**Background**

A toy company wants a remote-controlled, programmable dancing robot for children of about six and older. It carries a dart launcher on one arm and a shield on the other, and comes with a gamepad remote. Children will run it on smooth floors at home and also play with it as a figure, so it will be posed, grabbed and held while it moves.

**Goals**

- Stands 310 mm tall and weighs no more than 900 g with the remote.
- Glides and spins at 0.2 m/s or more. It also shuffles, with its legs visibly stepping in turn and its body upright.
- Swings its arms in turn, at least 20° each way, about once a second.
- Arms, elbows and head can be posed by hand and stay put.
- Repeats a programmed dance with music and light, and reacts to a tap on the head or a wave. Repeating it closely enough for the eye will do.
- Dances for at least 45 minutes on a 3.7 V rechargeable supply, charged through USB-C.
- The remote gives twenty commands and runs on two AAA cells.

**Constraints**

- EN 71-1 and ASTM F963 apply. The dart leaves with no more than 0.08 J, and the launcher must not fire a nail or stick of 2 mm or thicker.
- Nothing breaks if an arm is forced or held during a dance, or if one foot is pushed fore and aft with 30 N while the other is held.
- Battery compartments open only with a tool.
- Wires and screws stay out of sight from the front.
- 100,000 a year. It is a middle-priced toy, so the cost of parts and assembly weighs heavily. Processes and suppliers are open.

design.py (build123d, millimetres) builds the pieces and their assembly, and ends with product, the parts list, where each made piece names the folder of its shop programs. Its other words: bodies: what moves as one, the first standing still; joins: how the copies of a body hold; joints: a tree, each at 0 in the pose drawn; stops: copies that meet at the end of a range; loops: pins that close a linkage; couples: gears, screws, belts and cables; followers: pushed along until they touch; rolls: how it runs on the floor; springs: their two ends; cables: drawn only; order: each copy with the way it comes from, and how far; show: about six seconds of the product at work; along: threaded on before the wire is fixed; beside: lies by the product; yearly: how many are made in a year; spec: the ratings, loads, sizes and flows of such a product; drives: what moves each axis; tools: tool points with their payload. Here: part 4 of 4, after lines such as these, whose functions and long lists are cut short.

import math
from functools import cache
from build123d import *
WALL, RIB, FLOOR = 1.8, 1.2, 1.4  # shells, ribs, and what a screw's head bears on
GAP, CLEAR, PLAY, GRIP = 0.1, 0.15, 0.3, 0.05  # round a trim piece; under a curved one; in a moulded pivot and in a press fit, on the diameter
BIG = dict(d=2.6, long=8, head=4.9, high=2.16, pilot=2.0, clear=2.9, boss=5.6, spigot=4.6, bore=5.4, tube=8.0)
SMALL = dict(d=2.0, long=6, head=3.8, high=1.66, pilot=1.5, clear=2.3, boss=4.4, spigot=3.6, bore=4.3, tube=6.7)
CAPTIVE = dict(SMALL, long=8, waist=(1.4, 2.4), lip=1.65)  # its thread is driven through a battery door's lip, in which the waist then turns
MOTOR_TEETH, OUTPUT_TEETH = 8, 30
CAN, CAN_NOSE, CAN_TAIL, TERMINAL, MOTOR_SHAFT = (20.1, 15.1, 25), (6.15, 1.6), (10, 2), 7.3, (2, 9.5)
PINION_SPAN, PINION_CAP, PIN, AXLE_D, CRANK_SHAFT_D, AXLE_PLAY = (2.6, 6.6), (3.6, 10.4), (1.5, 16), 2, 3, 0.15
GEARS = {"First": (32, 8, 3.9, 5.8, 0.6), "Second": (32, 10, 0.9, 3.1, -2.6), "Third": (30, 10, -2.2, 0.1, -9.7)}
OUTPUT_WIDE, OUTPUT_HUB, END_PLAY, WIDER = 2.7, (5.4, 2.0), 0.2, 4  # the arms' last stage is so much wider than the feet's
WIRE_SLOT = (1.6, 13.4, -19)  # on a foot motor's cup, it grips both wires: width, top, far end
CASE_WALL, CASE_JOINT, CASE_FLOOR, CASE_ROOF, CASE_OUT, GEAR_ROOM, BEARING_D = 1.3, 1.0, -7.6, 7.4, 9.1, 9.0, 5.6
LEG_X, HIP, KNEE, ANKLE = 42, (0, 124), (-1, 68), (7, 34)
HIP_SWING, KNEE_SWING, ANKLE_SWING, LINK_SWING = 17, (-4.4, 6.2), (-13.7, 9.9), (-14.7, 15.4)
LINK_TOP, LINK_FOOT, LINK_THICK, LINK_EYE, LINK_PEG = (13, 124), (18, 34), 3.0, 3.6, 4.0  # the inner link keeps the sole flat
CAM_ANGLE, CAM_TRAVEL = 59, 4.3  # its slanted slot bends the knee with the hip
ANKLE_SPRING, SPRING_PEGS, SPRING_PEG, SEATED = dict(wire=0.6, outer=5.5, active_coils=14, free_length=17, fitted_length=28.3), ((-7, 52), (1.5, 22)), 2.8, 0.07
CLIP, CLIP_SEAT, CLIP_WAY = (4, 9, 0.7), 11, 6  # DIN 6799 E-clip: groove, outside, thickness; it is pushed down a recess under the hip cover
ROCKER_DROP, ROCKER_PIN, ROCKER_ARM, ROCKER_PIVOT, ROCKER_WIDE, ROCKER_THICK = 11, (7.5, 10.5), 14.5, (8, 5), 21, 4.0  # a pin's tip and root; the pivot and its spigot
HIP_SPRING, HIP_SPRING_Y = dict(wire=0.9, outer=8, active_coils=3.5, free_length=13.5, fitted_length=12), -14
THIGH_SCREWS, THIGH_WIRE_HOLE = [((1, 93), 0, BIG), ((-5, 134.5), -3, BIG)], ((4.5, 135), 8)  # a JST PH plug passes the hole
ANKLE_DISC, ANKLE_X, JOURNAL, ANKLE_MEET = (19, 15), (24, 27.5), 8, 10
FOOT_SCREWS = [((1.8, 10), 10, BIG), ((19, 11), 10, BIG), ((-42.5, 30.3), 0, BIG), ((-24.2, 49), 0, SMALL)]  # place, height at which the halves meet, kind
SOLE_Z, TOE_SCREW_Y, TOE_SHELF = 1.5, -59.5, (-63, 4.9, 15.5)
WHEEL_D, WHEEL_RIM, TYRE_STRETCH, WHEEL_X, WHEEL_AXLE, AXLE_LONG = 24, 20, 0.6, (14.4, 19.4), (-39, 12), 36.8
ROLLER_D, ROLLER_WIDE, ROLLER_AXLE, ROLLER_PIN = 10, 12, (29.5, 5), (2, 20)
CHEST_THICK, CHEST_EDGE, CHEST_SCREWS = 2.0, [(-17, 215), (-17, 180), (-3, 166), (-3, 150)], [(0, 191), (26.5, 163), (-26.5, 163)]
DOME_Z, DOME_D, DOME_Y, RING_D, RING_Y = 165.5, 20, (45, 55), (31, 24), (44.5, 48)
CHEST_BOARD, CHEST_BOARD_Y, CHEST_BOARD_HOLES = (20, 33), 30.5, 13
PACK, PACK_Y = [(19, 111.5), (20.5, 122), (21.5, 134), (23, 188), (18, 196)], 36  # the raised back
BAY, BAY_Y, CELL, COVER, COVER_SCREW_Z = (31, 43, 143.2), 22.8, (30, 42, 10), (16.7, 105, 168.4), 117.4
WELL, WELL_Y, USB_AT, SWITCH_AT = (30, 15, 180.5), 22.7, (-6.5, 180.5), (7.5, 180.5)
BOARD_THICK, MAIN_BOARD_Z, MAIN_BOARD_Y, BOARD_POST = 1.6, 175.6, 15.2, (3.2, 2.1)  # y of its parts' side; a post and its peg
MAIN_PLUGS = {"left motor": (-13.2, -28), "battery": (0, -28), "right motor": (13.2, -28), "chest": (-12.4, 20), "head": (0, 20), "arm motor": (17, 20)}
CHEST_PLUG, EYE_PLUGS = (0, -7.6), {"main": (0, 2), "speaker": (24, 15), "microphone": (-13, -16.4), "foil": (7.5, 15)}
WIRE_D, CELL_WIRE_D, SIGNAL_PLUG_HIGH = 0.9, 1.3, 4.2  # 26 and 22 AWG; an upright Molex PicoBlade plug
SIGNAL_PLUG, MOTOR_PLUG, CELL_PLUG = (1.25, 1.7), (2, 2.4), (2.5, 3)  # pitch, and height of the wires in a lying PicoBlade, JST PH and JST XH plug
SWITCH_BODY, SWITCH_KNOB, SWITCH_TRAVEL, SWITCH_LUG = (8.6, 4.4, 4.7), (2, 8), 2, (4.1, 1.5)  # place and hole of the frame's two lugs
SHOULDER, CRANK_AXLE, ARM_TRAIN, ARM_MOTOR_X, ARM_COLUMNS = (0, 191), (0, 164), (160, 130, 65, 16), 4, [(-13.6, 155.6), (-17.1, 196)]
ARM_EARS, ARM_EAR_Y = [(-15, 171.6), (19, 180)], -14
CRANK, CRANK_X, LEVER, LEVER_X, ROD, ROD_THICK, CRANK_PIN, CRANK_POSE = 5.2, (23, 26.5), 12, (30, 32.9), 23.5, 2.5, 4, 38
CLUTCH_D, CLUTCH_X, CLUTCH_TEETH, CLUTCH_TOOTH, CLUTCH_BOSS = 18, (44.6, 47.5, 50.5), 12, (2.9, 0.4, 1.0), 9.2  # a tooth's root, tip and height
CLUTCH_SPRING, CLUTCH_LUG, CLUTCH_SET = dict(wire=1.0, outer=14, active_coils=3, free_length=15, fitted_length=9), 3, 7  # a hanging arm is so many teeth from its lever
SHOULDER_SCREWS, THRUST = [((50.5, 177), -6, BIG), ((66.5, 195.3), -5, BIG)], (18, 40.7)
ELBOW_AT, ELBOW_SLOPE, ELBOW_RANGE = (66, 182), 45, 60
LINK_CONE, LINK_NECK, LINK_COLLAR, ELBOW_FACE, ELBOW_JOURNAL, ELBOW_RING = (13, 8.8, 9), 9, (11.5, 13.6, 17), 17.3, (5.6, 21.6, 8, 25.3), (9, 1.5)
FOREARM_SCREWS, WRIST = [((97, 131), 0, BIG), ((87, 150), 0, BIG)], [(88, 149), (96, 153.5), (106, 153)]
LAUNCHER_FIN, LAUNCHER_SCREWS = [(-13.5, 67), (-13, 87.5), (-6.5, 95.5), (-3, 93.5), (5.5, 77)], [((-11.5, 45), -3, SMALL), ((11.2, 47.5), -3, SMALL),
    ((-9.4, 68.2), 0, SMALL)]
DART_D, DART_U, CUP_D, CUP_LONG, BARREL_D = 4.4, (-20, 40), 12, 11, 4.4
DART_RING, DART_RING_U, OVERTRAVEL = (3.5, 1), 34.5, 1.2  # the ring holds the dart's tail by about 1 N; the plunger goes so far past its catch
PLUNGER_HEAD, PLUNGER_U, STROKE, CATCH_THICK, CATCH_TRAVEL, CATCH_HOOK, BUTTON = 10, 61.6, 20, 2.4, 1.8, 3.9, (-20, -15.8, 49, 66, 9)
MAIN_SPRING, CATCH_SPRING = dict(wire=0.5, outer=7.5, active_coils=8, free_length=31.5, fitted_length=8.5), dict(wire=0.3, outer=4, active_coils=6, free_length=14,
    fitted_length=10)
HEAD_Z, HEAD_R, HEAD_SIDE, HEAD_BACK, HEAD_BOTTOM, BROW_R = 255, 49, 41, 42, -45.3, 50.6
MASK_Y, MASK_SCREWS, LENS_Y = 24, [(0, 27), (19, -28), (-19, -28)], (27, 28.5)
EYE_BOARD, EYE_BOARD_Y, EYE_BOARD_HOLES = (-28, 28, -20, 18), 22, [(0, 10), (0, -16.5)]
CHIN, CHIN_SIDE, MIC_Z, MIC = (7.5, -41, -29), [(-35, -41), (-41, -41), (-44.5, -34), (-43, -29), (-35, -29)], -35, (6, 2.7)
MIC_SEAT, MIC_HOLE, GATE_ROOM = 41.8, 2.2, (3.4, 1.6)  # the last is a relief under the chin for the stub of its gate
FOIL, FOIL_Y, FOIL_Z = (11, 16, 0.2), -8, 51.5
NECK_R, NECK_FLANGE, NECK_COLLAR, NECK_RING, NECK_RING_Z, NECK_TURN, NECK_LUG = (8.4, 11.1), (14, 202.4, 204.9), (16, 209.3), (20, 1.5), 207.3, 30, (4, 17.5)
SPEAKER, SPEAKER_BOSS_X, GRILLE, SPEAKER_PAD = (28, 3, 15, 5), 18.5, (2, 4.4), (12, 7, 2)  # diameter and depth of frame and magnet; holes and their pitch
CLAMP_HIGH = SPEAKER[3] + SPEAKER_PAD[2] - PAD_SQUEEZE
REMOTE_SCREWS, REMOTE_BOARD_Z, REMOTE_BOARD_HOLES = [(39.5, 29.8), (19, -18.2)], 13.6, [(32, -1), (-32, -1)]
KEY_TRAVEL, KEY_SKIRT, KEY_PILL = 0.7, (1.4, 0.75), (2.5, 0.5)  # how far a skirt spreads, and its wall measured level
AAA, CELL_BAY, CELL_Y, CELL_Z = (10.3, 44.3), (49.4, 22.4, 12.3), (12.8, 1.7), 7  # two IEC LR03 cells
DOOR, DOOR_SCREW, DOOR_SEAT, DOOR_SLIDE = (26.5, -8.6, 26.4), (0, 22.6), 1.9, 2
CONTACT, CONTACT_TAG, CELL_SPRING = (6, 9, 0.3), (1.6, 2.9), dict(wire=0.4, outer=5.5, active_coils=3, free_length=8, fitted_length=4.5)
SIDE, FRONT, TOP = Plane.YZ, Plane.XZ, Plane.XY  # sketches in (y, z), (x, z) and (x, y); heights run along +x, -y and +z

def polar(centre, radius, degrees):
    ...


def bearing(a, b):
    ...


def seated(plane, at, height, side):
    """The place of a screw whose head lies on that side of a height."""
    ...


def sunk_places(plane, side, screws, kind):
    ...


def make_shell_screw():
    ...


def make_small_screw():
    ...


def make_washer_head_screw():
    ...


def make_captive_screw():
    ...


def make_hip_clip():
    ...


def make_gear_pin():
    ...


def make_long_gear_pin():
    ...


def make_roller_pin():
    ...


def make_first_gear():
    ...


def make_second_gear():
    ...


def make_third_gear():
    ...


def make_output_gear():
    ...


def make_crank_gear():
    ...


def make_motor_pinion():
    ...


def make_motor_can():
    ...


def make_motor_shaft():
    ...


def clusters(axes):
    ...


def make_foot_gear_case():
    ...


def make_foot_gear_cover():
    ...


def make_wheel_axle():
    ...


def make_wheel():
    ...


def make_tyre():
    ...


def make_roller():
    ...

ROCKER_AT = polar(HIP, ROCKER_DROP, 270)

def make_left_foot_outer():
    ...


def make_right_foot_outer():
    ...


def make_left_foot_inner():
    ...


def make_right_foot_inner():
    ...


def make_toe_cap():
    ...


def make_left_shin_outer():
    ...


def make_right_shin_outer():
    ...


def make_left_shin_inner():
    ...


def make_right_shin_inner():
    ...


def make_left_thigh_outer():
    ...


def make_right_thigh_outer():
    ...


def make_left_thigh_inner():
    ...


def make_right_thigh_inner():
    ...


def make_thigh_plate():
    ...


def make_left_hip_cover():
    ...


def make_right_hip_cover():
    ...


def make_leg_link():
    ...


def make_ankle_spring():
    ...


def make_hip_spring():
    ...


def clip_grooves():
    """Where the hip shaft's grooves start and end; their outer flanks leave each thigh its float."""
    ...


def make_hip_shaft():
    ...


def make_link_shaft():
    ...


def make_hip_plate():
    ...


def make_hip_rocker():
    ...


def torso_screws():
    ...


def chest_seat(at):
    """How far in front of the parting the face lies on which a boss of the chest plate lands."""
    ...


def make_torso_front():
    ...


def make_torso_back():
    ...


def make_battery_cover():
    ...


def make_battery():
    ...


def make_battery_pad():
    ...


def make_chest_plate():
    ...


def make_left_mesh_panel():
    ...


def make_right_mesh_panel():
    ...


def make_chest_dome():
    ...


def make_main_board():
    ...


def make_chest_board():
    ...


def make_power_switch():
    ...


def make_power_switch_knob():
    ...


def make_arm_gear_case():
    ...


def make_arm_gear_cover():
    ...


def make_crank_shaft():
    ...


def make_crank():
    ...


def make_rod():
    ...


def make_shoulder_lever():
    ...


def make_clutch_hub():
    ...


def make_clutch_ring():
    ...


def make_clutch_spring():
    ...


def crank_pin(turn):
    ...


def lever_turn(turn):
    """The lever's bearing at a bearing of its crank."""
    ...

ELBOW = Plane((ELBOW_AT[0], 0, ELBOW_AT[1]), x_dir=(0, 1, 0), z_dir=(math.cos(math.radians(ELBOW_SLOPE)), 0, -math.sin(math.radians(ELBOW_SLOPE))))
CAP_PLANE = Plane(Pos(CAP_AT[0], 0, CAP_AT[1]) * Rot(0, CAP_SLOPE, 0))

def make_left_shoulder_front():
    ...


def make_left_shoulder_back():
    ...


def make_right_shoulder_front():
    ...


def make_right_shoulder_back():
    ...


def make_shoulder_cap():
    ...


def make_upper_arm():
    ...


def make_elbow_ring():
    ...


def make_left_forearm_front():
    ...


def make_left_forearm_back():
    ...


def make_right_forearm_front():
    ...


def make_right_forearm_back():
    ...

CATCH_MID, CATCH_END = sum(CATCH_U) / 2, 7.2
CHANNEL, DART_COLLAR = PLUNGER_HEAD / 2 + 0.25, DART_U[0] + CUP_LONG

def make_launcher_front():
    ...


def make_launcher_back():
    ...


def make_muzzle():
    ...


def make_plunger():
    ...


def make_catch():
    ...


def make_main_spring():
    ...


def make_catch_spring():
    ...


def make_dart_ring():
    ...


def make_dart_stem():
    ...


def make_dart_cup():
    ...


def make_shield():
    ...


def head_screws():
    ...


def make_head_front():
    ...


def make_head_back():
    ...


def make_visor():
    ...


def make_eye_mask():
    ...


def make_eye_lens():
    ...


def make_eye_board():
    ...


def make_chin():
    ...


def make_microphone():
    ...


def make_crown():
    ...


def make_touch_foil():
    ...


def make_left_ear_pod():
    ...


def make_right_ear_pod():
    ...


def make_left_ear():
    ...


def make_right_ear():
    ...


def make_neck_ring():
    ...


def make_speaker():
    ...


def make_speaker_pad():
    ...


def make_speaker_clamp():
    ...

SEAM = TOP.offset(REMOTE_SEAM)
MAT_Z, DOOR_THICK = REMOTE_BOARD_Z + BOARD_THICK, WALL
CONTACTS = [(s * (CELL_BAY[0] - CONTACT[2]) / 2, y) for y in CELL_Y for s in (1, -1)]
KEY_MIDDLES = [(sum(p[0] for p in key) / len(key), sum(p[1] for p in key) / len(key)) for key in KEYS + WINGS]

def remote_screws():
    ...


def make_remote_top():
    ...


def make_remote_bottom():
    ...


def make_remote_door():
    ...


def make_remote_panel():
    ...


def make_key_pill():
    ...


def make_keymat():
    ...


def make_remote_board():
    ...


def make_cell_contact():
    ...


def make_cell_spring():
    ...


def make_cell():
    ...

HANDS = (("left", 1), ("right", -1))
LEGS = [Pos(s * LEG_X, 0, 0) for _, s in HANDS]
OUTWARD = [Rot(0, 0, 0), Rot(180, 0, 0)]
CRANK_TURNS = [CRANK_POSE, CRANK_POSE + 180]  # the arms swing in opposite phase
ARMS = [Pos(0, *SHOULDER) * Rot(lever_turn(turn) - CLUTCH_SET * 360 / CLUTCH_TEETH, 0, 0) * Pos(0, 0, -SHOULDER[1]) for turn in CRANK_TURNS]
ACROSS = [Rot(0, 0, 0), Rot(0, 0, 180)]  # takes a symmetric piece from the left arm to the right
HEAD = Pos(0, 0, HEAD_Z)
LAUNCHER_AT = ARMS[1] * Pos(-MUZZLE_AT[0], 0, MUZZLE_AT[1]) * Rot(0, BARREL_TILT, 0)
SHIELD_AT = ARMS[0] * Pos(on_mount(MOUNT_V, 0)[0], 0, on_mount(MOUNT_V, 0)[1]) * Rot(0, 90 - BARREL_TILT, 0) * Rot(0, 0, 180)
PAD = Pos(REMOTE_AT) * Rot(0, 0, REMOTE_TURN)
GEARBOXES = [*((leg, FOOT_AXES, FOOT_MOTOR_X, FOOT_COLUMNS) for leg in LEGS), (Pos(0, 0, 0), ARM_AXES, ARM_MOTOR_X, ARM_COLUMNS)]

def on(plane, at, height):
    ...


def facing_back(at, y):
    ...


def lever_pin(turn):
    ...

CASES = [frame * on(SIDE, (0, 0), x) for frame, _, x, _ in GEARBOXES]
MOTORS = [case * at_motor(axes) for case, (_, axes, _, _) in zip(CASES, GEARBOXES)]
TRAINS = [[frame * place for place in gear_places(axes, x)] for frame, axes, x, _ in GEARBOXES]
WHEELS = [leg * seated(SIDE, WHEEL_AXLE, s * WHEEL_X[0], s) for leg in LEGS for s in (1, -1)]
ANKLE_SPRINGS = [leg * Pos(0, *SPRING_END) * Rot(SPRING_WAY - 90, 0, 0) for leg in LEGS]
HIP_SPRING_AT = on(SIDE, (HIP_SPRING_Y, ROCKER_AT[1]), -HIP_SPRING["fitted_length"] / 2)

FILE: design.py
CRANKS = [on(SIDE, CRANK_AXLE, 0) * Rot(0, 0, turn) * out * Pos(0, 0, CRANK_X[0]) for turn, out in zip(CRANK_TURNS, OUTWARD)]
RODS = [on(SIDE, crank_pin(turn), 0) * Rot(0, 0, bearing(crank_pin(turn), lever_pin(turn))) * out * Pos(0, 0, CRANK_X[1] + 0.25)
    for turn, out in zip(CRANK_TURNS, OUTWARD)]
LEVERS = [on(SIDE, SHOULDER, 0) * Rot(0, 0, lever_turn(turn)) * out for turn, out in zip(CRANK_TURNS, OUTWARD)]
CLUTCHES = [arm * on(SIDE, SHOULDER, 0) * out for arm, out in zip(ARMS, OUTWARD)]
ELBOWS = [arm * across * ELBOW.location for arm, across in zip(ARMS, ACROSS)]
MAIN_BOARD_AT = facing_back((0, MAIN_BOARD_Z), MAIN_BOARD_Y - BOARD_THICK)
CHEST_BOARD_AT = on(FRONT, (0, DOME_Z), CHEST_BOARD_Y - BOARD_THICK)
EYE_BOARD_AT = HEAD * on(FRONT, (0, 0), EYE_BOARD_Y - BOARD_THICK)
BATTERY_AT, SWITCH = facing_back((0, BAY[2]), BAY_Y), facing_back(SWITCH_AT, MAIN_BOARD_Y)
SPEAKER_AT, MIC_AT = HEAD * on(FRONT, (0, 0), WALL - HEAD_BACK), HEAD * on(FRONT, (0, MIC_Z), MIC_SEAT - MIC[1])
FOIL_AT = HEAD * Pos(0, FOIL_Y, FOIL_Z - FOIL[2])
CELLS = [PAD * seated(SIDE, (y, CELL_Z), -s * (CELL_BAY[0] / 2 - CONTACT[2]), s) * Pos(0, 0, CELL_SPRING["fitted_length"]) for y, s in zip(CELL_Y, (1, -1))]


def shell_screws(kind):
    """The places of the screws of one kind that close the shells, by what they close."""
    places = {"torso": sunk_places(FRONT, -1, torso_screws(), kind), "head": [HEAD * p for p in sunk_places(FRONT, -1, head_screws(), kind)],
        "launcher": [LAUNCHER_AT * p for p in sunk_places(FRONT, -1, [(at, -y, k) for at, y, k in LAUNCHER_SCREWS], kind)],
        "remote": [PAD * p for p in sunk_places(SEAM, -1, remote_screws(), kind)]}
    for (hand, s), leg, arm in zip(HANDS, LEGS, ARMS):
        shin = [(ANKLE, ANKLE_MEET, BIG), (KNEE, -LINK_THICK / 2 - PLAY, BIG)]
        for link, screws in (("foot", FOOT_SCREWS), ("shin", shin), ("thigh", THIGH_SCREWS)):
            places[f"{hand} {link}"] = [leg * p for p in sunk_places(SIDE, -s, [(at, s * x, k) for at, x, k in screws], kind)]
        for link, screws in (("shoulder", SHOULDER_SCREWS), ("forearm", FOREARM_SCREWS)):
            places[f"{hand} {link}"] = [arm * p for p in sunk_places(FRONT, -1, [((s * x, z), -y, k) for (x, z), y, k in screws], kind)]
    return places

SCREWS = {
    "Shell screw": {
        **shell_screws(BIG),
        **{f"{hand} clutch": [lever * Pos(0, 0, CLUTCH_X[1] + FLOOR + 0.2)] for (hand, _), lever in zip(HANDS, LEVERS)},
        "arm drive": [seated(FRONT, at, -ARM_EAR_Y - 0.05, -1) for at in ARM_EARS]},
    "Small screw": {
        **shell_screws(SMALL),
        **{f"gearbox {k + 1}": [case * p for p in sunk_places(TOP, -1, [(at, CASE_JOINT, SMALL) for at in columns], SMALL)]
            for k, (case, (*_, columns)) in enumerate(zip(CASES, GEARBOXES))},
        **{f"{hand} toe": [leg * seated(TOP, (0, TOE_SCREW_Y), TOE_SHELF[1] - WALL, -1)] for (hand, _), leg in zip(HANDS, LEGS)},
        "chest plate": [seated(FRONT, at, chest_seat(at) - FLOOR, -1) for at in CHEST_SCREWS],
        "chest board": [CHEST_BOARD_AT * seated(TOP, (0, s * CHEST_BOARD_HOLES), 0, -1) for s in (1, -1)],
        "eye mask": [HEAD * seated(FRONT, at, MASK_Y, -1) for at in MASK_SCREWS],
        "eye board": [EYE_BOARD_AT * seated(TOP, at, 0, -1) for at in EYE_BOARD_HOLES],
        "speaker": [SPEAKER_AT * Pos(s * SPEAKER_BOSS_X, 0, CLAMP_HIGH + WALL) for s in (1, -1)],
        "remote board": [PAD * Pos(*at, MAT_Z) for at in REMOTE_BOARD_HOLES]},
    "Captive screw": {"battery cover": [seated(FRONT, (0, COVER_SCREW_Z), -PACK_Y, -1)], "remote door": [PAD * seated(TOP, DOOR_SCREW, DOOR_SEAT, -1)]},
    "Washer-head screw": {
        **{f"{hand} crank": [crank * Pos(CRANK, 0, CRANK_X[1] - CRANK_X[0] + ROD_THICK + 0.5)] for (hand, _), crank in zip(HANDS, CRANKS)},
        **{f"{hand} lever": [lever * seated(TOP, (LEVER, 0), LEVER_X[0] - ROD_THICK - 0.9, -1)] for (hand, _), lever in zip(HANDS, LEVERS)}}}


def screw_places(name):
    return [place for places in SCREWS[name].values() for place in places]


def screws(*uses):
    """The copies of the screws that serve these uses."""
    return [f"{name}-{k + 1}" for name, table in SCREWS.items() for k, use in enumerate(use for use, places in table.items() for _ in places) if use in uses]


if __name__ == "__main__":
    thigh_plate = make_thigh_plate()
    toe_cap = make_toe_cap()
    leg_link = make_leg_link()
    ankle_spring = make_ankle_spring()
    hip_clip = make_hip_clip()
    foot_gear_case = make_foot_gear_case()
    foot_gear_cover = make_foot_gear_cover()
    motor_can = make_motor_can()
    motor_shaft = make_motor_shaft()
    motor_pinion = make_motor_pinion()
    first_gear = make_first_gear()
    second_gear = make_second_gear()
    output_gear = make_output_gear()
    gear_pin = make_gear_pin()
    wheel_axle = make_wheel_axle()
    wheel = make_wheel()
    tyre = make_tyre()
    roller = make_roller()
    roller_pin = make_roller_pin()
    crank = make_crank()
    rod = make_rod()
    shoulder_lever = make_shoulder_lever()
    clutch_hub = make_clutch_hub()
    clutch_ring = make_clutch_ring()
    clutch_spring = make_clutch_spring()
    shoulder_cap = make_shoulder_cap()
    upper_arm = make_upper_arm()
    elbow_ring = make_elbow_ring()
    key_pill = make_key_pill()
    cell_contact = make_cell_contact()
    cell = make_cell()
    cell_spring = make_cell_spring()
    shell_screw = make_shell_screw()
    small_screw = make_small_screw()
    washer_head_screw = make_washer_head_screw()
    captive_screw = make_captive_screw()
    assembly = Compound(children=[
        Pos(0, 0, 0) * make_torso_front(),  # Torso front-1
        Pos(0, 0, 0) * make_torso_back(),  # Torso back-1
        Pos(0, 0, 0) * make_battery_cover(),  # Battery cover-1
        Pos(0, 0, 0) * make_chest_plate(),  # Chest plate-1
        Pos(0, 0, 0) * make_left_mesh_panel(),  # Left mesh panel-1
        Pos(0, 0, 0) * make_right_mesh_panel(),  # Right mesh panel-1
        on(FRONT, (0, DOME_Z), DOME_Y[0]) * make_chest_dome(),  # Chest dome-1
        MAIN_BOARD_AT * make_main_board(),  # Main board-1
        CHEST_BOARD_AT * make_chest_board(),  # Chest board-1
        BATTERY_AT * make_battery(),  # Battery-1
        BATTERY_AT * Pos(0, 0, CELL[2]) * make_battery_pad(),  # Battery pad-1
        SWITCH * make_power_switch(),  # Power switch-1
        SWITCH * Pos(SWITCH_TRAVEL / 2, 0, 0) * make_power_switch_knob(),  # Power switch knob-1
        Pos(0, 0, 0) * make_hip_plate(),  # Hip plate-1
        Pos(0, *ROCKER_AT) * make_hip_rocker(),  # Hip rocker-1
        LEGS[0] * make_left_thigh_outer(),  # Left thigh outer-1
        LEGS[0] * make_left_thigh_inner(),  # Left thigh inner-1
        LEGS[0] * make_left_hip_cover(),  # Left hip cover-1
        LEGS[0] * make_left_shin_outer(),  # Left shin outer-1
        LEGS[0] * make_left_shin_inner(),  # Left shin inner-1
        LEGS[0] * make_left_foot_outer(),  # Left foot outer-1
        LEGS[0] * make_left_foot_inner(),  # Left foot inner-1
        LEGS[1] * make_right_thigh_outer(),  # Right thigh outer-1
        LEGS[1] * make_right_thigh_inner(),  # Right thigh inner-1
        LEGS[1] * make_right_hip_cover(),  # Right hip cover-1
        LEGS[1] * make_right_shin_outer(),  # Right shin outer-1
        LEGS[1] * make_right_shin_inner(),  # Right shin inner-1
        LEGS[1] * make_right_foot_outer(),  # Right foot outer-1
        LEGS[1] * make_right_foot_inner(),  # Right foot inner-1
        *[place * thigh_plate for place in LEGS],  # Thigh plate
        *[place * toe_cap for place in LEGS],  # Toe cap
        *[place * leg_link for place in LEGS],  # Leg link
        *[place * ankle_spring for place in ANKLE_SPRINGS],  # Ankle spring
        on(SIDE, HIP, 0) * make_hip_shaft(),  # Hip shaft-1
        on(SIDE, LINK_TOP, 0) * make_link_shaft(),  # Link shaft-1
        *[on(SIDE, HIP, low + 0.025) * Rot(0, 0, -90) * hip_clip for low, _ in clip_grooves()],  # Hip clip
        HIP_SPRING_AT * make_hip_spring(),  # Hip spring-1
        *[place * foot_gear_case for place in CASES[:2]],  # Foot gear case
        *[place * foot_gear_cover for place in CASES[:2]],  # Foot gear cover
        CASES[2] * make_arm_gear_case(),  # Arm gear case-1
        CASES[2] * make_arm_gear_cover(),  # Arm gear cover-1
        *[place * motor_can for place in MOTORS],  # Motor can
        *[gears[0] * motor_shaft for gears in TRAINS],  # Motor shaft
        *[gears[0] * motor_pinion for gears in TRAINS],  # Motor pinion
        *[gears[1] * first_gear for gears in TRAINS],  # First gear
        *[gears[2] * second_gear for gears in TRAINS],  # Second gear
        TRAINS[2][3] * make_third_gear(),  # Third gear-1
        *[gears[-1] * output_gear for gears in TRAINS[:2]],  # Output gear
        TRAINS[2][4] * make_crank_gear(),  # Crank gear-1
        *[gear * Pos(0, 0, -PIN[1] / 2) * gear_pin for gears in TRAINS for gear in gears[1:3]],  # Gear pin
        TRAINS[2][3] * Pos(0, 0, -PIN[1] / 2 - WIDER) * make_long_gear_pin(),  # Long gear pin-1
        *[leg * on(SIDE, WHEEL_AXLE, 0) * wheel_axle for leg in LEGS],  # Wheel axle
        *[place * wheel for place in WHEELS],  # Wheel
        *[place * tyre for place in WHEELS],  # Tyre
        *[leg * on(SIDE, ROLLER_AXLE, 0) * roller for leg in LEGS],  # Roller
        *[leg * on(SIDE, ROLLER_AXLE, -ROLLER_PIN[1] / 2) * roller_pin for leg in LEGS],  # Roller pin
        on(SIDE, CRANK_AXLE, 0) * Rot(0, 0, CRANK_POSE) * make_crank_shaft(),  # Crank shaft-1
        *[place * crank for place in CRANKS],  # Crank
        *[place * rod for place in RODS],  # Rod
        *[place * shoulder_lever for place in LEVERS],  # Shoulder lever
        *[place * clutch_hub for place in LEVERS],  # Clutch hub
        *[place * clutch_ring for place in CLUTCHES],  # Clutch ring
        *[clutch * Pos(0, 0, CLUTCH_X[2]) * clutch_spring for clutch in CLUTCHES],  # Clutch spring
        ARMS[0] * make_left_shoulder_front(),  # Left shoulder front-1
        ARMS[0] * make_left_shoulder_back(),  # Left shoulder back-1
        ARMS[0] * make_left_forearm_front(),  # Left forearm front-1
        ARMS[0] * make_left_forearm_back(),  # Left forearm back-1
        ARMS[1] * make_right_shoulder_front(),  # Right shoulder front-1
        ARMS[1] * make_right_shoulder_back(),  # Right shoulder back-1
        ARMS[1] * make_right_forearm_front(),  # Right forearm front-1
        ARMS[1] * make_right_forearm_back(),  # Right forearm back-1
        *[arm * across * CAP_PLANE.location * shoulder_cap for arm, across in zip(ARMS, ACROSS)],  # Shoulder cap
        *[place * upper_arm for place in ELBOWS],  # Upper arm
        *[elbow * Pos(0, 0, (ELBOW_FACE + ELBOW_JOURNAL[1]) / 2) * elbow_ring for elbow in ELBOWS],  # Elbow ring
        SHIELD_AT * make_shield(),  # Shield-1
        LAUNCHER_AT * make_launcher_front(),  # Launcher front-1
        LAUNCHER_AT * make_launcher_back(),  # Launcher back-1
        LAUNCHER_AT * make_muzzle(),  # Muzzle-1
        LAUNCHER_AT * make_catch(),  # Catch-1
        LAUNCHER_AT * make_plunger(),  # Plunger-1
        LAUNCHER_AT * Pos(0, 0, PLUNGER_U + 3.5) * make_main_spring(),  # Main spring-1
        LAUNCHER_AT * on(SIDE, (0, CATCH_MID), CATCH_END) * make_catch_spring(),  # Catch spring-1
        LAUNCHER_AT * Pos(0, 0, DART_RING_U) * make_dart_ring(),  # Dart ring-1
        LAUNCHER_AT * Pos(0, 0, DART_COLLAR) * make_dart_stem(),  # Dart stem-1
        LAUNCHER_AT * Pos(0, 0, DART_COLLAR) * make_dart_cup(),  # Dart cup-1
        HEAD * make_head_front(),  # Head front-1
        HEAD * make_head_back(),  # Head back-1
        HEAD * make_visor(),  # Visor-1
        HEAD * make_eye_mask(),  # Eye mask-1
        HEAD * make_eye_lens(),  # Eye lens-1
        EYE_BOARD_AT * make_eye_board(),  # Eye board-1
        HEAD * make_chin(),  # Chin-1
        MIC_AT * make_microphone(),  # Microphone-1
        HEAD * make_crown(),  # Crown-1
        FOIL_AT * make_touch_foil(),  # Touch foil-1
        HEAD * make_left_ear_pod(),  # Left ear pod-1
        HEAD * make_left_ear(),  # Left ear-1
        HEAD * make_right_ear_pod(),  # Right ear pod-1
        HEAD * make_right_ear(),  # Right ear-1
        Pos(0, 0, NECK_RING_Z) * make_neck_ring(),  # Neck ring-1
        SPEAKER_AT * make_speaker(),  # Speaker-1
        SPEAKER_AT * Pos(0, 0, SPEAKER[3]) * make_speaker_pad(),  # Speaker pad-1
        SPEAKER_AT * Pos(0, 0, CLAMP_HIGH) * make_speaker_clamp(),  # Speaker clamp-1
        PAD * make_remote_top(),  # Remote top-1
        PAD * make_remote_bottom(),  # Remote bottom-1
        PAD * make_remote_door(),  # Remote door-1
        PAD * make_remote_panel(),  # Remote panel-1
        PAD * make_keymat(),  # Keymat-1
        *[PAD * Pos(*at, MAT_Z + KEY_TRAVEL) * key_pill for at in KEY_MIDDLES],  # Key pill
        PAD * Pos(0, 0, REMOTE_BOARD_Z) * make_remote_board(),  # Remote board-1
        *[PAD * on(SIDE, (y, CELL_BAY[2]), x - CONTACT[2] / 2) * cell_contact for x, y in CONTACTS],  # Cell contact
        *[place * cell for place in CELLS],  # Cell
        *[place * Pos(0, 0, -CELL_SPRING["fitted_length"]) * cell_spring for place in CELLS],  # Cell spring
        *[place * shell_screw for place in screw_places("Shell screw")],  # Shell screw
        *[place * small_screw for place in screw_places("Small screw")],  # Small screw
        *[place * washer_head_screw for place in screw_places("Washer-head screw")],  # Washer-head screw
        *[place * captive_screw for place in screw_places("Captive screw")],  # Captive screw
    ])


# ---------------------------------------------------------------- product

WHITE, NAVY, BLACK, BRONZE = "#f4f4f6 plastic", "#1f2666 plastic", "black plastic", "#6f523a plastic"
MOTOR, SLIDE_SWITCH = "brushed DC motor, 130 size, 3.7 V, 9000 rpm at 1.1 mN m and 0.55 A, with knurled shaft and suppression capacitor", "slide switch SS12D07VG8, 0.3 A"
MADE = [
    ("ABS", WHITE, ["Torso front", "Torso back", "Battery cover", "Left thigh outer", "Left thigh inner", "Left foot outer", "Left foot inner", "Right thigh outer",
        "Right thigh inner",
        "Right foot outer", "Right foot inner", "Left shoulder front", "Left shoulder back", "Left forearm front", "Left forearm back", "Right shoulder front",
            "Right shoulder back",
        "Right forearm front", "Right forearm back", "Head front", "Head back", "Left ear pod", "Right ear pod", "Speaker clamp", "Remote top", "Remote bottom",
            "Remote door"]),
    ("ABS", NAVY, ["Chest plate", "Left hip cover", "Right hip cover", "Thigh plate", "Toe cap", "Shoulder cap", "Shield", "Launcher front", "Launcher back", "Muzzle",
        "Catch", "Crown",
        "Left ear", "Right ear", "Remote panel"]),
    ("ABS", BRONZE, ["Left mesh panel", "Right mesh panel"]),
    ("PC", "clear", ["Chest dome"]),
    ("FR4", "#1d6b3a plastic", ["Main board", "Remote board"]),
    ("FR4", BLACK, ["Eye board"]),
    ("FR4", WHITE, ["Chest board"]),
    ("foam", BLACK, ["Battery pad", "Speaker pad"]),
    ("PA6", BLACK, ["Hip plate"]),
    ("acetal (POM)", WHITE, ["Hip rocker", "Motor pinion", "First gear", "Second gear", "Third gear", "Output gear", "Crank gear", "Wheel", "Roller", "Crank", "Rod",
        "Shoulder lever",
        "Clutch hub", "Clutch ring", "Plunger"]),
    ("ABS", BLACK, ["Left shin outer", "Left shin inner", "Right shin outer", "Right shin inner", "Upper arm", "Eye mask", "Chin"]),
    ("acetal (POM)", BLACK, ["Leg link", "Foot gear case", "Foot gear cover", "Arm gear case", "Arm gear cover"]),
    ("bolt steel 23MnB4", "nickel", ["Hip shaft", "Link shaft"]),
    ("cold-heading steel C10C", "nickel", ["Wheel axle", "Crank shaft"]),
    ("TPE", "black rubber", ["Tyre"]),
    ("spring steel", "steel", ["Clutch spring", "Main spring", "Catch spring", "Ankle spring", "Hip spring"]),
    ("PP", "#f59a1e plastic", ["Dart stem"]),
    ("TPE", "#e8282d plastic", ["Dart cup"]),
    ("PC", "#14161c clear plastic", ["Visor"]),
    ("PC", "#19c3f0 plastic", ["Eye lens"]),
    ("copper", "copper", ["Touch foil"]),
    ("silicone", WHITE, ["Keymat"]),
    ("brass C260", "nickel", ["Cell contact"]),
    ("spring steel", "nickel", ["Cell spring"]),
]
BOUGHT = {
    "Battery": {"bought": "lithium polymer cell 103040, high-rate 5 C, 3.7 V 1.2 Ah 4.4 Wh, with 7 A protection circuit and thermistor", "finish": "aluminium", "grams": 24},
    "Power switch": {"bought": SLIDE_SWITCH, "finish": "steel", "grams": 0.5},
    "Power switch knob": {"bought": SLIDE_SWITCH, "finish": BLACK, "grams": 0.1},
    "Motor can": {"bought": MOTOR, "finish": "zinc steel", "grams": 16},
    "Motor shaft": {"bought": MOTOR, "finish": "steel", "grams": 0.8},
    "Gear pin": {"bought": "ISO2338 1.5x16"},
    "Long gear pin": {"bought": "ISO2338 1.5x20"},
    "Roller pin": {"bought": "ISO2338 2x20"},
    "Hip clip": {"bought": "DIN6799 4"},
    "Elbow ring": {"bought": "ORING 9x1.5"},
    "Dart ring": {"bought": "ORING 3.5x1"},
    "Microphone": {"bought": "electret microphone capsule 6 x 2.7", "finish": "aluminium", "grams": 0.2},
    "Neck ring": {"bought": "ORING 20x1.5"},
    "Speaker": {"bought": "speaker 28 mm 8 ohm 1 W", "finish": "zinc steel", "grams": 6},
    "Key pill": {"bought": "conductive carbon silicone pill 2.5 x 0.5", "finish": "black rubber", "material": "silicone", "grams": 0.003},
    "Cell": {"bought": "CELL AAA"},
    "Shell screw": {"bought": "TAPPING 2.6x8"},
    "Small screw": {"bought": "TAPPING 2x6"},
    "Washer-head screw": {"bought": "washer-head tapping screw 2 x 6, washer 6", "finish": "zinc steel", "material": "steel", "grams": 0.3,
        "threads": [{"male": True, "d": 2, "pitch": -0.9, "from": [0, 0, 0], "to": [0, 0, -6]}]},
    "Captive screw": {"bought": "captive pan-head tapping screw 2 x 8, waisted to 1.4 under the head", "finish": "zinc steel", "material": "steel", "grams": 0.25,
        "threads": [{"male": True, "d": 2, "pitch": -0.9, "from": [0, 0, -CAPTIVE["waist"][1]], "to": [0, 0, -CAPTIVE["long"]]}]},
}
X, Y, Z, FORWARD = [1, 0, 0], [0, 1, 0], [0, 0, 1], [0, -1, 0]


def spot(frame, *point):
    return [round(v, 3) for v in (frame * Pos(*point)).position]


def way(frame, *direction):
    return [round(b - a, 5) for a, b in zip(frame.position, (frame * Pos(*direction)).position)]


def one(*names, k=1):
    return [f"{name}-{k}" for name in names]


def put(copies, direction=None, travel=40):
    return {"put": copies, **({"from": list(direction), "travel": travel} if direction else {})}


def built(name, steps, direction=None, travel=40):
    """A group that is built aside, and the step that brings it in."""
    return [{"group": name, "steps": steps}, put([f"@{name}"], direction, travel)]


def hinge(name, base, moves, at, axis, **more):
    return {"name": name, "type": "hinge", "on": base, "moves": moves, "at": list(at), "axis": list(axis), **more}


bodies = {"torso": one("Torso front")}
joins, joints, stops, loops, couples, followers, springs, drives = ([] for _ in range(8))


def gearbox(k, name, carrier, output, axle):
    """Declares gear train k, whose output joint is named, and gives the steps that build it. Returns them with the copies that stand still."""
    axes = GEARBOXES[k - 1][1]
    kind, last = ("Arm", "Crank gear-1") if k == 3 else ("Foot", f"Output gear-{k}")
    case, cover = one(f"{kind} gear case", f"{kind} gear cover", k=k if k < 3 else 1)
    pins = [f"Gear pin-{2 * k - 1}", f"Gear pin-{2 * k}", *(one("Long gear pin") if k == 3 else [])]
    gears = [f"Motor pinion-{k}", *(f"{gear} gear-{1 if gear == 'Third' else k}" for gear, _ in clusters(axes)), last]
    stages = [f"{name} motor", *(f"{name} {gear.lower()} gear" for gear, _ in clusters(axes)), output]
    teeth = [(None, MOTOR_TEETH), *(GEARS[gear][:2] for gear, _ in clusters(axes)), (OUTPUT_TEETH, None)]
    for n, (stage, gear, at) in enumerate(zip(stages, gears, axes)):
        bodies[stage] = [gear]
        joints.append(hinge(stage, carrier, stage, spot(CASES[k - 1], *at, 0), X))
        if n:
            couples.append({"follows": stages[n - 1], "drive": stage, "ratio": -teeth[n][0] / teeth[n - 1][1], "between": [gears[n - 1], gear]})
    bodies[stages[0]].append(f"Motor shaft-{k}")
    bodies[output].append(axle)
    joins.extend([[gears[0], f"Motor shaft-{k}", "press"], [gears[-1], axle, "press"]])
    steps = [put([case]), put(one("Motor can", "Motor shaft", k=k), X), put(pins, X), *built(f"{name} axle", [put([axle]), put([gears[-1]], X)], X, 70)]
    steps += [*(put([gear], X) for gear in gears[-2::-1]), put([cover], X, 50), put(screws(f"gearbox {k}"), [-1, 0, 0])]
    return steps, [case, cover, f"Motor can-{k}", *pins, *screws(f"gearbox {k}")]


def leg_steps(k, hand, s):
    """Declares a leg, and gives the steps that build it on its outer halves."""
    leg, name, out, inward = LEGS[k - 1], hand.capitalize(), [s, 0, 0], [-s, 0, 0]
    thigh, shin, foot, link, wheels, roller = (f"{hand} {part}" for part in ("thigh", "shin", "foot", "link", "wheels", "roller"))
    halves = {part: one(f"{name} {part} outer", f"{name} {part} inner") for part in ("thigh", "shin", "foot")}
    pair, at = (2 * k - 1, 2 * k), lambda place: spot(leg, 0, *place)
    bodies[thigh] = [*halves["thigh"], f"{name} hip cover-1", f"Thigh plate-{k}", *screws(thigh)]
    bodies[shin], bodies[link], bodies[roller] = [*halves["shin"], *screws(shin)], [f"Leg link-{k}"], [f"Roller-{k}"]
    joints.extend([hinge(f"{hand} hip", "torso", thigh, at(HIP), X, range=[-HIP_SWING, HIP_SWING], holds_by="load"),
        hinge(f"{hand} knee", thigh, shin, at(KNEE), X, range=list(KNEE_SWING)),
        hinge(f"{hand} ankle", shin, foot, at(ANKLE), X, range=list(ANKLE_SWING)), hinge(link, "torso", link, at(LINK_TOP), X, range=list(LINK_SWING)),
        hinge(roller, foot, roller, at(ROLLER_AXLE), X)])
    stops.extend({"joint": f"{hand} hip", "at": at, "between": [halves["thigh"][1], "Link shaft-1"]} for at in (-HIP_SWING, HIP_SWING))
    springs.append({"copy": f"Ankle spring-{k}", "from": [shin, spot(ANKLE_SPRINGS[k - 1], 0, 0, 0)],
        "to": [foot, spot(ANKLE_SPRINGS[k - 1], 0, 0, ANKLE_SPRING["fitted_length"])]})
    loops.extend([{"between": [link, foot], "at": at(LINK_FOOT), "axis": X},
        {"between": [link, shin], "type": "slot", "at": at(KNEE), "axis": X, "along": [0, *polar((0, 0), 1, CAM_ANGLE)]}])
    drive, still = gearbox(k, hand, foot, wheels, f"Wheel axle-{k}")
    bodies[foot] = [*halves["foot"], *one("Toe cap", "Roller pin", k=k), *still, *screws(foot, f"{hand} toe")]
    for n, side in zip(pair, (1, -1)):
        bodies[wheels] += one("Wheel", "Tyre", k=n)
        joins.extend([[f"Wheel-{n}", f"Wheel axle-{k}", "press"], [f"Tyre-{n}", f"Wheel-{n}", "press"]])
        drive += [put([f"Wheel-{n}"], [side, 0, 0], 15), put([f"Tyre-{n}"], [side, 0, 0], 15)]
    joins.extend([[f"{name} hip cover-1", halves["thigh"][0], "glue"], [f"Hip clip-{k}", "Hip shaft-1", "snap"]])
    drives.append({"joint": wheels, "by": one("Motor can", "Motor shaft", k=k), "rated": 0.035, "peak": 0.1, "speed": 1125})
    steps = [put(halves["shin"][:1]), put(halves["thigh"][:1], inward), put(halves["foot"][:1], inward), *built(f"{hand} foot drive", drive, inward, 70),
        put([f"Roller pin-{k}"], inward), put([f"Roller-{k}"], inward),
        put([f"Leg link-{k}"], inward), put([f"Ankle spring-{k}"], inward), put([f"Thigh plate-{k}"], inward), put(halves["foot"][1:], inward, 60),
        put(screws(foot), inward, 50), put(halves["thigh"][1:], inward), put(screws(thigh), inward),
        put(halves["shin"][1:], inward), put(screws(shin), inward), put([f"Toe cap-{k}"], FORWARD), put(screws(f"{hand} toe"), [0, 0, -1], 15)]
    return [*built(f"{hand} leg", steps, out, 70), {"put": [f"Hip clip-{k}"], "path": [[0, 0, CLIP_WAY], [s * 15, 0, 0]]}, put([f"{name} hip cover-1"], out, 20)]


def launcher_steps():
    along, behind, outward = way(LAUNCHER_AT, 0, 0, 1), way(LAUNCHER_AT, 0, 1, 0), way(LAUNCHER_AT, -1, 0, 0)
    ahead, spring_seat = [-v for v in along], PLUNGER_U + 3.5
    bodies.update(plunger=one("Plunger"), catch=one("Catch"), dart=one("Dart stem", "Dart cup"))
    joints.extend([{"name": "trigger", "type": "slide", "on": "right forearm", "moves": "catch", "at": spot(LAUNCHER_AT, 0, 0, CATCH_MID), "axis": [-v for v in outward],
        "range": [0, CATCH_TRAVEL]},
        {"name": "shot", "type": "slide", "on": "right forearm", "moves": "plunger", "at": spot(LAUNCHER_AT, 0, 0, PLUNGER_U), "axis": ahead, "range": [0, STROKE],
        "after": {"trigger": CATCH_TRAVEL}, "holds_by": one("Catch", "Plunger")},
        {"name": "dart", "type": "slide", "on": "plunger", "moves": "dart", "at": spot(LAUNCHER_AT, 0, 0, DART_U[1]), "axis": ahead, "range": [0, 60], "comes_out": True,
        "holds_by": one("Dart ring", "Dart stem")}])
    stops.extend({"joint": joint, "at": at, "between": one(moving, "Launcher front")}
        for joint, at, moving in (("trigger", 0, "Catch"), ("trigger", CATCH_TRAVEL, "Catch"), ("shot", STROKE, "Plunger")))
    springs.extend([{"copy": "Main spring-1", "from": ["plunger", spot(LAUNCHER_AT, 0, 0, spring_seat)],
        "to": ["right forearm", spot(LAUNCHER_AT, 0, 0, spring_seat + MAIN_SPRING["fitted_length"])]},
        {"copy": "Catch spring-1", "from": ["catch", spot(LAUNCHER_AT, CATCH_END, 0, CATCH_MID)],
        "to": ["right forearm", spot(LAUNCHER_AT, CATCH_END + CATCH_SPRING["fitted_length"], 0, CATCH_MID)]}])
    joins.append(one("Dart cup", "Dart stem") + ["overmould"])
    works = [put(one("Plunger")), put(one("Catch"), ahead), put(one("Main spring"), along), put(one("Catch spring"), [-v for v in outward])]
    return [put(one("Launcher front")), put(one("Muzzle"), behind), put(one("Dart ring"), behind), *built("launcher works", works, behind),
        put(one("Launcher back"), behind), put(screws("launcher"), behind)]


def arm_steps(k, hand, s):
    """Declares an arm with its crank, rod and clutch, and gives the steps that build it and hang it on the drive."""
    name, out, inward, turn = hand.capitalize(), [s, 0, 0], [-s, 0, 0], CRANK_TURNS[k - 1]
    behind, ahead, elbow_axis = way(ARMS[k - 1], 0, 1, 0), way(ARMS[k - 1], 0, -1, 0), way(ELBOWS[k - 1], 0, 0, s)
    rod, lever, shoulder, ring, forearm = (f"{hand} {part}" for part in ("rod", "lever", "shoulder", "clutch ring", "forearm"))
    halves = {part: one(f"{name} {part} front", f"{name} {part} back") for part in ("shoulder", "forearm")}
    carried = one("Shield") if s > 0 else [*one("Launcher front", "Launcher back", "Muzzle", "Dart ring"), *screws("launcher")]
    bodies["cranks"] += [f"Crank-{k}", *screws(f"{hand} crank")]
    bodies[rod], bodies[lever], bodies[ring] = [f"Rod-{k}"], [*one("Shoulder lever", "Clutch hub", k=k), *screws(lever, f"{hand} clutch")], [f"Clutch ring-{k}"]
    bodies[shoulder], bodies[forearm] = [*halves["shoulder"], *one("Shoulder cap", "Upper arm", "Elbow ring", k=k), *screws(shoulder)], [*halves["forearm"], *carried,
        *screws(forearm)]
    axis_at = lambda x: [s * x, *SHOULDER]
    joints.extend([hinge(rod, "cranks", rod, [s * CRANK_X[1], *crank_pin(turn)], X), hinge(f"{hand} swing", "torso", lever, axis_at(THRUST[1]), X),
        hinge(f"{hand} shoulder", lever, shoulder, axis_at(THRUST[1]), X, holds_by=one("Clutch ring", "Clutch hub", k=k)),
        {"name": ring, "type": "slide", "on": shoulder, "moves": ring, "at": axis_at(CLUTCH_X[2]), "axis": out, "range": [0, CLUTCH_TOOTH[2] + 0.2]},
        hinge(f"{hand} elbow", shoulder, forearm, spot(ELBOWS[k - 1], 0, 0, ELBOW_FACE), elbow_axis, range=[-ELBOW_RANGE, 0],
        holds_by=[f"Elbow ring-{k}", halves["forearm"][0]])])
    stops.extend({"joint": f"{hand} elbow", "at": at, "between": [f"Upper arm-{k}", half]} for at, half in zip((0, -ELBOW_RANGE), halves["forearm"]))
    loops.append({"between": [rod, lever], "at": [s * CRANK_X[1], *lever_pin(turn)], "axis": X})
    followers.append({"joint": ring, "between": one("Clutch ring", "Clutch hub", k=k), "toward": -1})
    springs.append({"copy": f"Clutch spring-{k}", "from": [ring, axis_at(CLUTCH_X[2])], "to": [shoulder, axis_at(CLUTCH_X[2] + CLUTCH_SPRING["fitted_length"])]})
    joins.append([f"Crank-{k}", "Crank shaft-1", "press"])
    clutch = [put([f"Shoulder lever-{k}"]), put([f"Rod-{k}"], inward), put(screws(lever), inward), put([f"Clutch hub-{k}"], out), put(screws(f"{hand} clutch"), out),
        put([f"Clutch ring-{k}"], out), put([f"Clutch spring-{k}"], out)]
    link = [put([f"Upper arm-{k}"]), put([f"Elbow ring-{k}"], way(ELBOWS[k - 1], 0, 0, 1), 15)]
    steps = [put(halves["forearm"][:1]), *built(f"{hand} upper arm", link, behind),
        *([put(carried, behind, 60)] if s > 0 else built("launcher", launcher_steps(), behind, 60)), put(halves["forearm"][1:], behind), put(screws(forearm), behind),
        put(halves["shoulder"][:1], ahead), put([f"Shoulder cap-{k}"], behind, 50)]
    return [put([f"Crank-{k}"], out, 15), *built(f"{hand} clutch", clutch, out), put(screws(f"{hand} crank"), out), *built(f"{hand} arm", steps, ahead, 60),
        put(halves["shoulder"][1:], behind), put(screws(shoulder), behind)]


def head_steps():
    ears = [one(f"{hand} ear pod", f"{hand} ear") for hand in ("Left", "Right")]
    bodies["head"] = [*one("Head front", "Head back", "Visor", "Eye mask", "Eye lens", "Eye board", "Chin", "Microphone", "Crown", "Touch foil", "Neck ring", "Speaker",
        "Speaker pad", "Speaker clamp"), *ears[0], *ears[1], *screws("head", "eye mask", "eye board", "speaker")]
    joints.append(hinge("neck", "torso", "head", [0, 0, NECK_RING_Z], Z, range=[-NECK_TURN, NECK_TURN], holds_by=one("Neck ring", "Torso front")))
    stops.extend({"joint": "neck", "at": s * NECK_TURN, "between": one("Head front", "Torso front")} for s in (1, -1))
    joins.extend([one("Chin", "Head front") + ["glue"], one("Microphone", "Chin") + ["glue"], one("Touch foil", "Crown") + ["glue"],
        *(one("Speaker pad", face) + ["glue"] for face in ("Speaker", "Speaker clamp"))])
    eyes = [put(one("Eye mask")), put(one("Eye lens"), Y), put(one("Eye board"), Y), put(screws("eye board"), Y)]
    rear = [put(one("Head back")), put(one("Speaker"), FORWARD, 60), put(one("Speaker pad"), FORWARD, 60), put(one("Speaker clamp"), FORWARD, 60),
        put(screws("speaker"), FORWARD, 60)]
    return [put(one("Head front")), put(one("Visor"), Y, 60), *built("eyes", eyes, Y, 70), put(screws("eye mask"), Y, 50),
        *built("chin", [put(one("Chin")), put(one("Microphone"), Y, 15)], FORWARD, 20),
        *built("crown", [put(one("Crown")), put(one("Touch foil"), [0, 0, -1], 30)], Y, 70),
        *(step for (hand, s), (pod, ear) in zip(HANDS, ears) for step in built(f"{hand} ear", [put([pod]), put([ear], [-s, 0, 0], 25)], Y, 50)),
        *built("head's back", rear, Y, 60), put(screws("head"), Y, 60), put(one("Neck ring"), [0, 0, -1], 15)]


def remote_steps():
    up, down, contacts = Z, [0, 0, -1], [f"Cell contact-{k + 1}" for k in range(len(CONTACTS))]
    joins.extend([one("Remote panel", "Remote top") + ["glue"], *([contact, "Remote board-1", "solder"] for contact in contacts),
        ["Cell spring-1", contacts[1], "solder"], ["Cell spring-2", contacts[2], "solder"]])
    # The pills are bonded into their pockets with silicone adhesive. The keys flex without joints of their own
    pills = [f"Key pill-{k + 1}" for k in range(len(KEY_MIDDLES))]
    joins.extend(["Keymat-1", pill, "glue"] for pill in pills)
    sprung = [step for k, s in ((1, 1), (2, -1))
        for step in built(f"sprung contact {k}", [put([contacts[k]]), put([f"Cell spring-{k}"], way(PAD, s, 0, 0), 10)], down, 25)]
    return [put(one("Remote bottom")), put(one("Remote board"), up), put(screws("remote board"), up), put([contacts[0], contacts[3]], down, 25), *sprung,
        *built("keys", [put(one("Keymat")), put(pills, down, 10)], up),
        *built("remote's top", [put(one("Remote top")), put(one("Remote panel"), up)], up), put(screws("remote"), down), put(["Cell-1", "Cell-2"], down),
        {"put": one("Remote door"), "path": [way(PAD, 0, DOOR_SLIDE, 0), [0, 0, -20]]}, put(screws("remote door"), down)]


joints.append(hinge("rocker", "torso", "rocker", [0, *ROCKER_AT], Z))
bodies["rocker"] = one("Hip rocker")
FORK_RATIO = math.degrees(math.atan(ROCKER_DROP * math.sin(math.radians(HIP_SWING)) / ROCKER_ARM)) / HIP_SWING
couples += [{"follows": "rocker", "drive": "left hip", "ratio": FORK_RATIO, "between": one("Hip rocker", "Left thigh inner")},
    {"follows": "right hip", "drive": "rocker", "ratio": -1 / FORK_RATIO, "between": one("Right thigh inner", "Hip rocker")}]
springs.append({"copy": "Hip spring-1", "from": ["torso", spot(HIP_SPRING_AT, 0, 0, 0)], "to": ["rocker", spot(HIP_SPRING_AT, 0, 0, HIP_SPRING["fitted_length"])], "window": True})
joins += [one(shaft, "Hip plate") + ["press"] for shaft in ("Hip shaft", "Link shaft")]
legs = [put(one("Hip plate")), put(one("Hip shaft", "Link shaft"), X, 90), put(one("Hip rocker"), [0, 0, -1], 20), put(one("Hip spring"), FORWARD, 15),
    *(step for k, (hand, s) in enumerate(HANDS) for step in leg_steps(k + 1, hand, s))]
arms, _ = gearbox(3, "arm", "torso", "cranks", "Crank shaft-1")
arms += [step for k, (hand, s) in enumerate(HANDS) for step in arm_steps(k + 1, hand, s)]

drives.append({"joint": "cranks", "by": one("Motor can", "Motor shaft", k=3), "rated": 0.095, "peak": 0.27, "speed": 375})
joins += [[f"{hand} mesh panel-1", "Torso front-1", "glue"] for hand in ("Left", "Right")]
joins += [one("Power switch", "Main board") + ["solder"], one("Battery pad", "Battery cover") + ["glue"]]
bodies["switch knob"] = one("Power switch knob")
joints.append({"name": "power", "type": "slide", "on": "torso", "moves": "switch knob", "at": spot(SWITCH, 0, 0, 0), "axis": X, "range": [0, SWITCH_TRAVEL],
    "holds_by": one("Power switch knob", "Power switch")})
stops += [{"joint": "power", "at": at, "between": one("Power switch knob", "Power switch")} for at in (0, SWITCH_TRAVEL)]
order = [put(one("Torso front")), put(one("Left mesh panel", "Right mesh panel", "Chest dome"), FORWARD), put(one("Chest plate"), FORWARD, 60),
    put(screws("chest plate"), Y, 60), put(one("Chest board"), Y, 60), put(screws("chest board"), Y, 60),
    *built("legs", legs, Y, 120), *built("arms", arms, Y, 100), put(screws("arm drive"), Y, 50), *built("head", head_steps(), Y, 120),
    *built("main board", [put(one("Main board")), put(one("Power switch", "Power switch knob"), Y, 20)], Y, 50), put(one("Torso back"), Y, 60),
    put(screws("torso"), Y, 70), put(one("Battery"), Y),
    {"group": "cover", "steps": [put(one("Battery cover")), put(one("Battery pad"), FORWARD, 10)]}, {"put": ["@cover"], "path": [[0, 0, -2], [0, 20, 0]]},
    put(screws("battery cover"), Y, 20),
    # The cup comes on in its mould
    *built("dart", [put(one("Dart stem")), put(one("Dart cup"), way(LAUNCHER_AT, 0, 0, -1), 15)], way(LAUNCHER_AT, 0, 0, -1), 60),
    *built("remote", remote_steps(), Z)]


def lead(colour, start, end, *places, d=WIRE_D):
    """A wire through places (body, point), which sets out along start and arrives along end."""
    points = [Vector(*point) for _, point in places]
    ways = [Vector(*start), *((b - a).normalized() + (c - b).normalized() for a, b, c in zip(points, points[1:], points[2:])), Vector(*end)]
    return {"d": d, "finish": f"{colour} plastic",
        "through": [[body, [round(v, 2) for v in point], [round(v, 3) for v in heading.normalized()]] for (body, point), heading in zip(places, ways)]}


def within(body, *points):
    return [(body, point) for point in points]


def socket(board, at, pole=0.0):
    """The mouth of an upright plug on the underside of a board; pole counts pitches from its middle."""
    return spot(board, at[0] + pole * SIGNAL_PLUG[0], at[1], -SIGNAL_PLUG_HIGH)


def mouth(name, plug, pole=0.0):
    """The mouth of a lying plug at the main board's edge."""
    return spot(MAIN_BOARD_AT, MAIN_PLUGS[name][0] + pole * plug[0], MAIN_PLUGS[name][1], BOARD_THICK + plug[1])


def loom(colours, start, end, *places, d=WIRE_D):
    """Wires side by side from plug to plug, through places (body, middle, step from wire to wire)."""
    middle = (len(colours) - 1) / 2
    return [lead(colour, start, end, *((body, tuple(Vector(*at) + Vector(*step) * (middle - k))) for body, at, step in places), d=d) for k, colour in enumerate(colours)]


def motor_tag(k, t):
    return spot(MOTORS[k], 0, t * TERMINAL, -CAN[2] - CAN_TAIL[1] - WIRE_D / 2)


def leg_lead(k, hand, s, colour, t):
    """From a tag of the foot's motor, through the slot on its cup, up beside the leg link and out of the thigh's inner wall."""
    inner = lambda inward, y, z: (s * (LEG_X - inward), y, z)
    tag, plug, apart, (y, z) = motor_tag(k, t), mouth(f"{hand} motor", MOTOR_PLUG, s * t / 2), t * 0.6, THIGH_WIRE_HOLE[0]
    slot = [spot(MOTORS[k], 0.42 * t, *at) for at in ((12.4, WIRE_SLOT[2] - 0.5), (12.4, WIRE_SLOT[2] + 3.5), (14.2, WIRE_SLOT[2] + 8))]
    foot = [tag, *([(tag[0], -17.9, 15.5), (tag[0] - 0.5, -17, 24)] if t < 0 else []), (tag[0] + 1.5, -14.5 + apart, 28.8), *slot, inner(5.5, -7.5 + apart, 34.5),
        inner(5.5, -1.5 + apart, 42)]
    thigh = [inner(5, 7.2 + apart, 68), inner(5.5, 9 + apart, 93), inner(5.5 + apart, 6.6, 113), inner(6.5 + apart, 6.4, 124), inner(10 + apart, 5.2, 132.6 - apart),
        inner(17, y, z - apart)]
    torso = [(s * (19 - apart / 2), 6.5, 138.6 - apart), (s * (15.6 - apart), 12.5, 141.4), (plug[0], 16.9, 144.2), plug]
    return lead(colour, (0, -0.65 + 0.35 * t, 1), Z, *within(f"{hand} foot", *foot), (f"{hand} shin", inner(5, 2.5 + apart, 53)), *within(f"{hand} thigh", *thigh),
        *within("torso", *torso))


# Rails
#   BAT, 3.0 to 4.2 V: the protected 1200 mAh cell, 6 A, through a 3 A resettable fuse and two 4 A MOSFETs side by side to VM; the slide switch carries only
#     their gates' 0.04 mA. Cell lead: two plus, thermistor, two minus, 22 AWG, on 3 A contacts.
#   VBUS, 5 V at 0.3 A: the USB-C socket feeds the TP4056 charger.
#   VM: bridges, speaker, eyes, chest lamp. 1.05 A on average in a dance (0.3 A a motor), 2.3 A with everything at its rating. With 0.2 ohm before VM and 2.7 ohm
#     in each motor's branch, all three starting together draw 3.9 A and leave 2.9 V.
#   +3V0, 50 mA from a regulator on VM: controller, sound memory, radio. +2V5, 2 mA from a regulator on the eye board: touch sensor and microphone.
#   The remote has 3 V at 10 mA from two cells, whose contacts are soldered into its board; it has no cables.
# Motors, 0.55 A at rated load and 1.6 A stalled: left foot, right foot and arms each have a bridge of four MOSFETs (4 A), and a red and a black wire to a 2 A plug.
#   Each bridge has a shunt, by which the controller shuts off a motor that takes over 1 A for half a second, and a 0.65 A resettable fuse of its own.
#   A bridge's two low sides are never on together, as each turns on the other lead's high side: a motor coasts to rest for 0.3 s before it is reversed.
# Chest loom, 3 wires: VM, ground, the lamp's data.
# Head loom, 10 wires, through the neck: VM, ground, the eyes' gate, two infrared emitters; touch, microphone and infrared receiver to controller inputs;
#   and the speaker's pair, 0.45 A, from VM and its MOSFET.
# The eye board hands on two wires to the speaker, two to the microphone and one to the touch foil. The switch is the only stop; there are no encoders or brakes.
POLES, DOWN = (("red", 1), ("black", -1)), [0, 0, -1]
cables = [leg_lead(k, hand, s, colour, t) for k, (hand, s) in enumerate(HANDS) for colour, t in POLES]
for colour, t in POLES:
    tag, plug = motor_tag(2, t), mouth("arm motor", MOTOR_PLUG, t / 2)
    cables.append(lead(colour, Y, DOWN, *within("torso", tag, (tag[0], 6.5, tag[2] + 0.5), (plug[0] - 2.5, 11, 194 + t), (plug[0] - 0.4, 13.6, 199.4),
        (plug[0], 16.9, 198.6), plug)))
    plug = socket(EYE_BOARD_AT, EYE_PLUGS["speaker"], t / 2)
    cables.append(lead(colour, Y, Y, *within("head", plug, spot(SPEAKER_AT, 3 * t, 11, SPEAKER[1]))))
    plug = socket(EYE_BOARD_AT, EYE_PLUGS["microphone"], t / 2)
    cables.append(lead(colour, Y, FORWARD, *within("head", spot(MIC_AT, 1.2 * t, 0, 0), (1.2 * t, -31, 220), (-5 + t, -22, 222), (-11 + t, -11, 228),
        (plug[0], -10.5, 235.5), plug)))
cables.append(lead("yellow", Y, Z, *within("head", socket(EYE_BOARD_AT, EYE_PLUGS["foil"], 0.5), (6, -10, 278), spot(FOIL_AT, 0, 0, 0))))
cables += loom(("red", "black", "white", "black", "red"), DOWN, Y, ("torso", mouth("battery", CELL_PLUG), (CELL_PLUG[0], 0, 0)),
    *(("torso", (0, y, z), (step, 0, 0)) for y, z, step in ((13.6, 143.2, 2.1), (8.6, 138.8, 1.7), (13.4, 134.6, 1.6), (BAY_Y, 135.2, 1.6))), d=CELL_WIRE_D)
cables += loom(("red", "black", "green"), Z, FORWARD, ("torso", mouth("chest", SIGNAL_PLUG), (SIGNAL_PLUG[0], 0, 0)), ("torso", (12.4, 13, 199.6), X),
    ("torso", (14.6, 2, 198.6), X), ("torso", (15.4, -12, 194), (0.7, -0.5, 0.5)), ("torso", (14.6, -20.5, 182), (0, -1, 0)), ("torso", (14.8, -21, 167), (0, -1, 0)),
    ("torso", (10, -20.4, 159), (0, -0.7, 0.7)), ("torso", (3, -20.4, 157.9), (0.3, -0.7, 0.65)), ("torso", socket(CHEST_BOARD_AT, CHEST_PLUG), (SIGNAL_PLUG[0], 0, 0)))
cables += loom(("white", "grey", "red", "black", "purple", "brown", "orange", "blue", "yellow", "green"), Z, FORWARD,
    ("torso", mouth("head", SIGNAL_PLUG), (SIGNAL_PLUG[0], 0, 0)), ("torso", (0, 13, 199.6), X), ("torso", (0, 6.5, 200.4), X), ("torso", (0, 2, 205), X),
    ("head", (0, 1, 218), X), ("head", (0, -1, 243), X), ("head", socket(EYE_BOARD_AT, EYE_PLUGS["main"]), (SIGNAL_PLUG[0], 0, 0)))

product = {
    "name": "Remote-controlled dancing toy robot with dart launcher",
    "yearly": 100000,
    "pieces": {**{name: {"folder": name.lower().replace(" ", "_"), "material": material, "finish": finish} for material, finish, names in MADE
        for name in names}, **BOUGHT},
    "bodies": bodies, "joins": joins, "joints": joints, "stops": stops, "loops": loops, "couples": couples, "followers": followers, "springs": springs, "drives": drives,
        "cables": cables, "order": order,
    "rolls": {"along": FORWARD, "wheels": [["left wheels", "Tyre-1"], ["right wheels", "Tyre-3"], ["left roller", "Roller-1"], ["right roller", "Roller-2"]]},
    "beside": one("Remote bottom"),
    "tools": [{"on": "Muzzle-1", "at": spot(LAUNCHER_AT, 0, 0, 0), "payload_kg": 0.002}],  # the dart; the fists are closed and carry nothing
    "show": [
        {"move": {"power": SWITCH_TRAVEL}, "seconds": 0.2}, {"light": True, "seconds": 0.2},
        {"move": {"roll": 70, "cranks": 360, "left hip": 12}, "seconds": 1.2},
        {"move": {"roll": 140, "cranks": 720, "left hip": -12}, "seconds": 1.2},
        {"move": {"roll": 100, "cranks": 1080, "left hip": 0}, "seconds": 1.2},
        {"move": {"neck": -25, "right shoulder": -90, "right elbow": -15, "left shoulder": -30, "left elbow": -45}, "seconds": 1.2},
        {"move": {"trigger": CATCH_TRAVEL}, "seconds": 0.3}, {"move": {"shot": STROKE, "dart": 60}, "seconds": 0.5}],
    "spec": {"grams": 730, "volts": 3.7, "run_hours": 0.75, "size": [None, None, 310]},  # the mass, with the remote, is an estimate
}
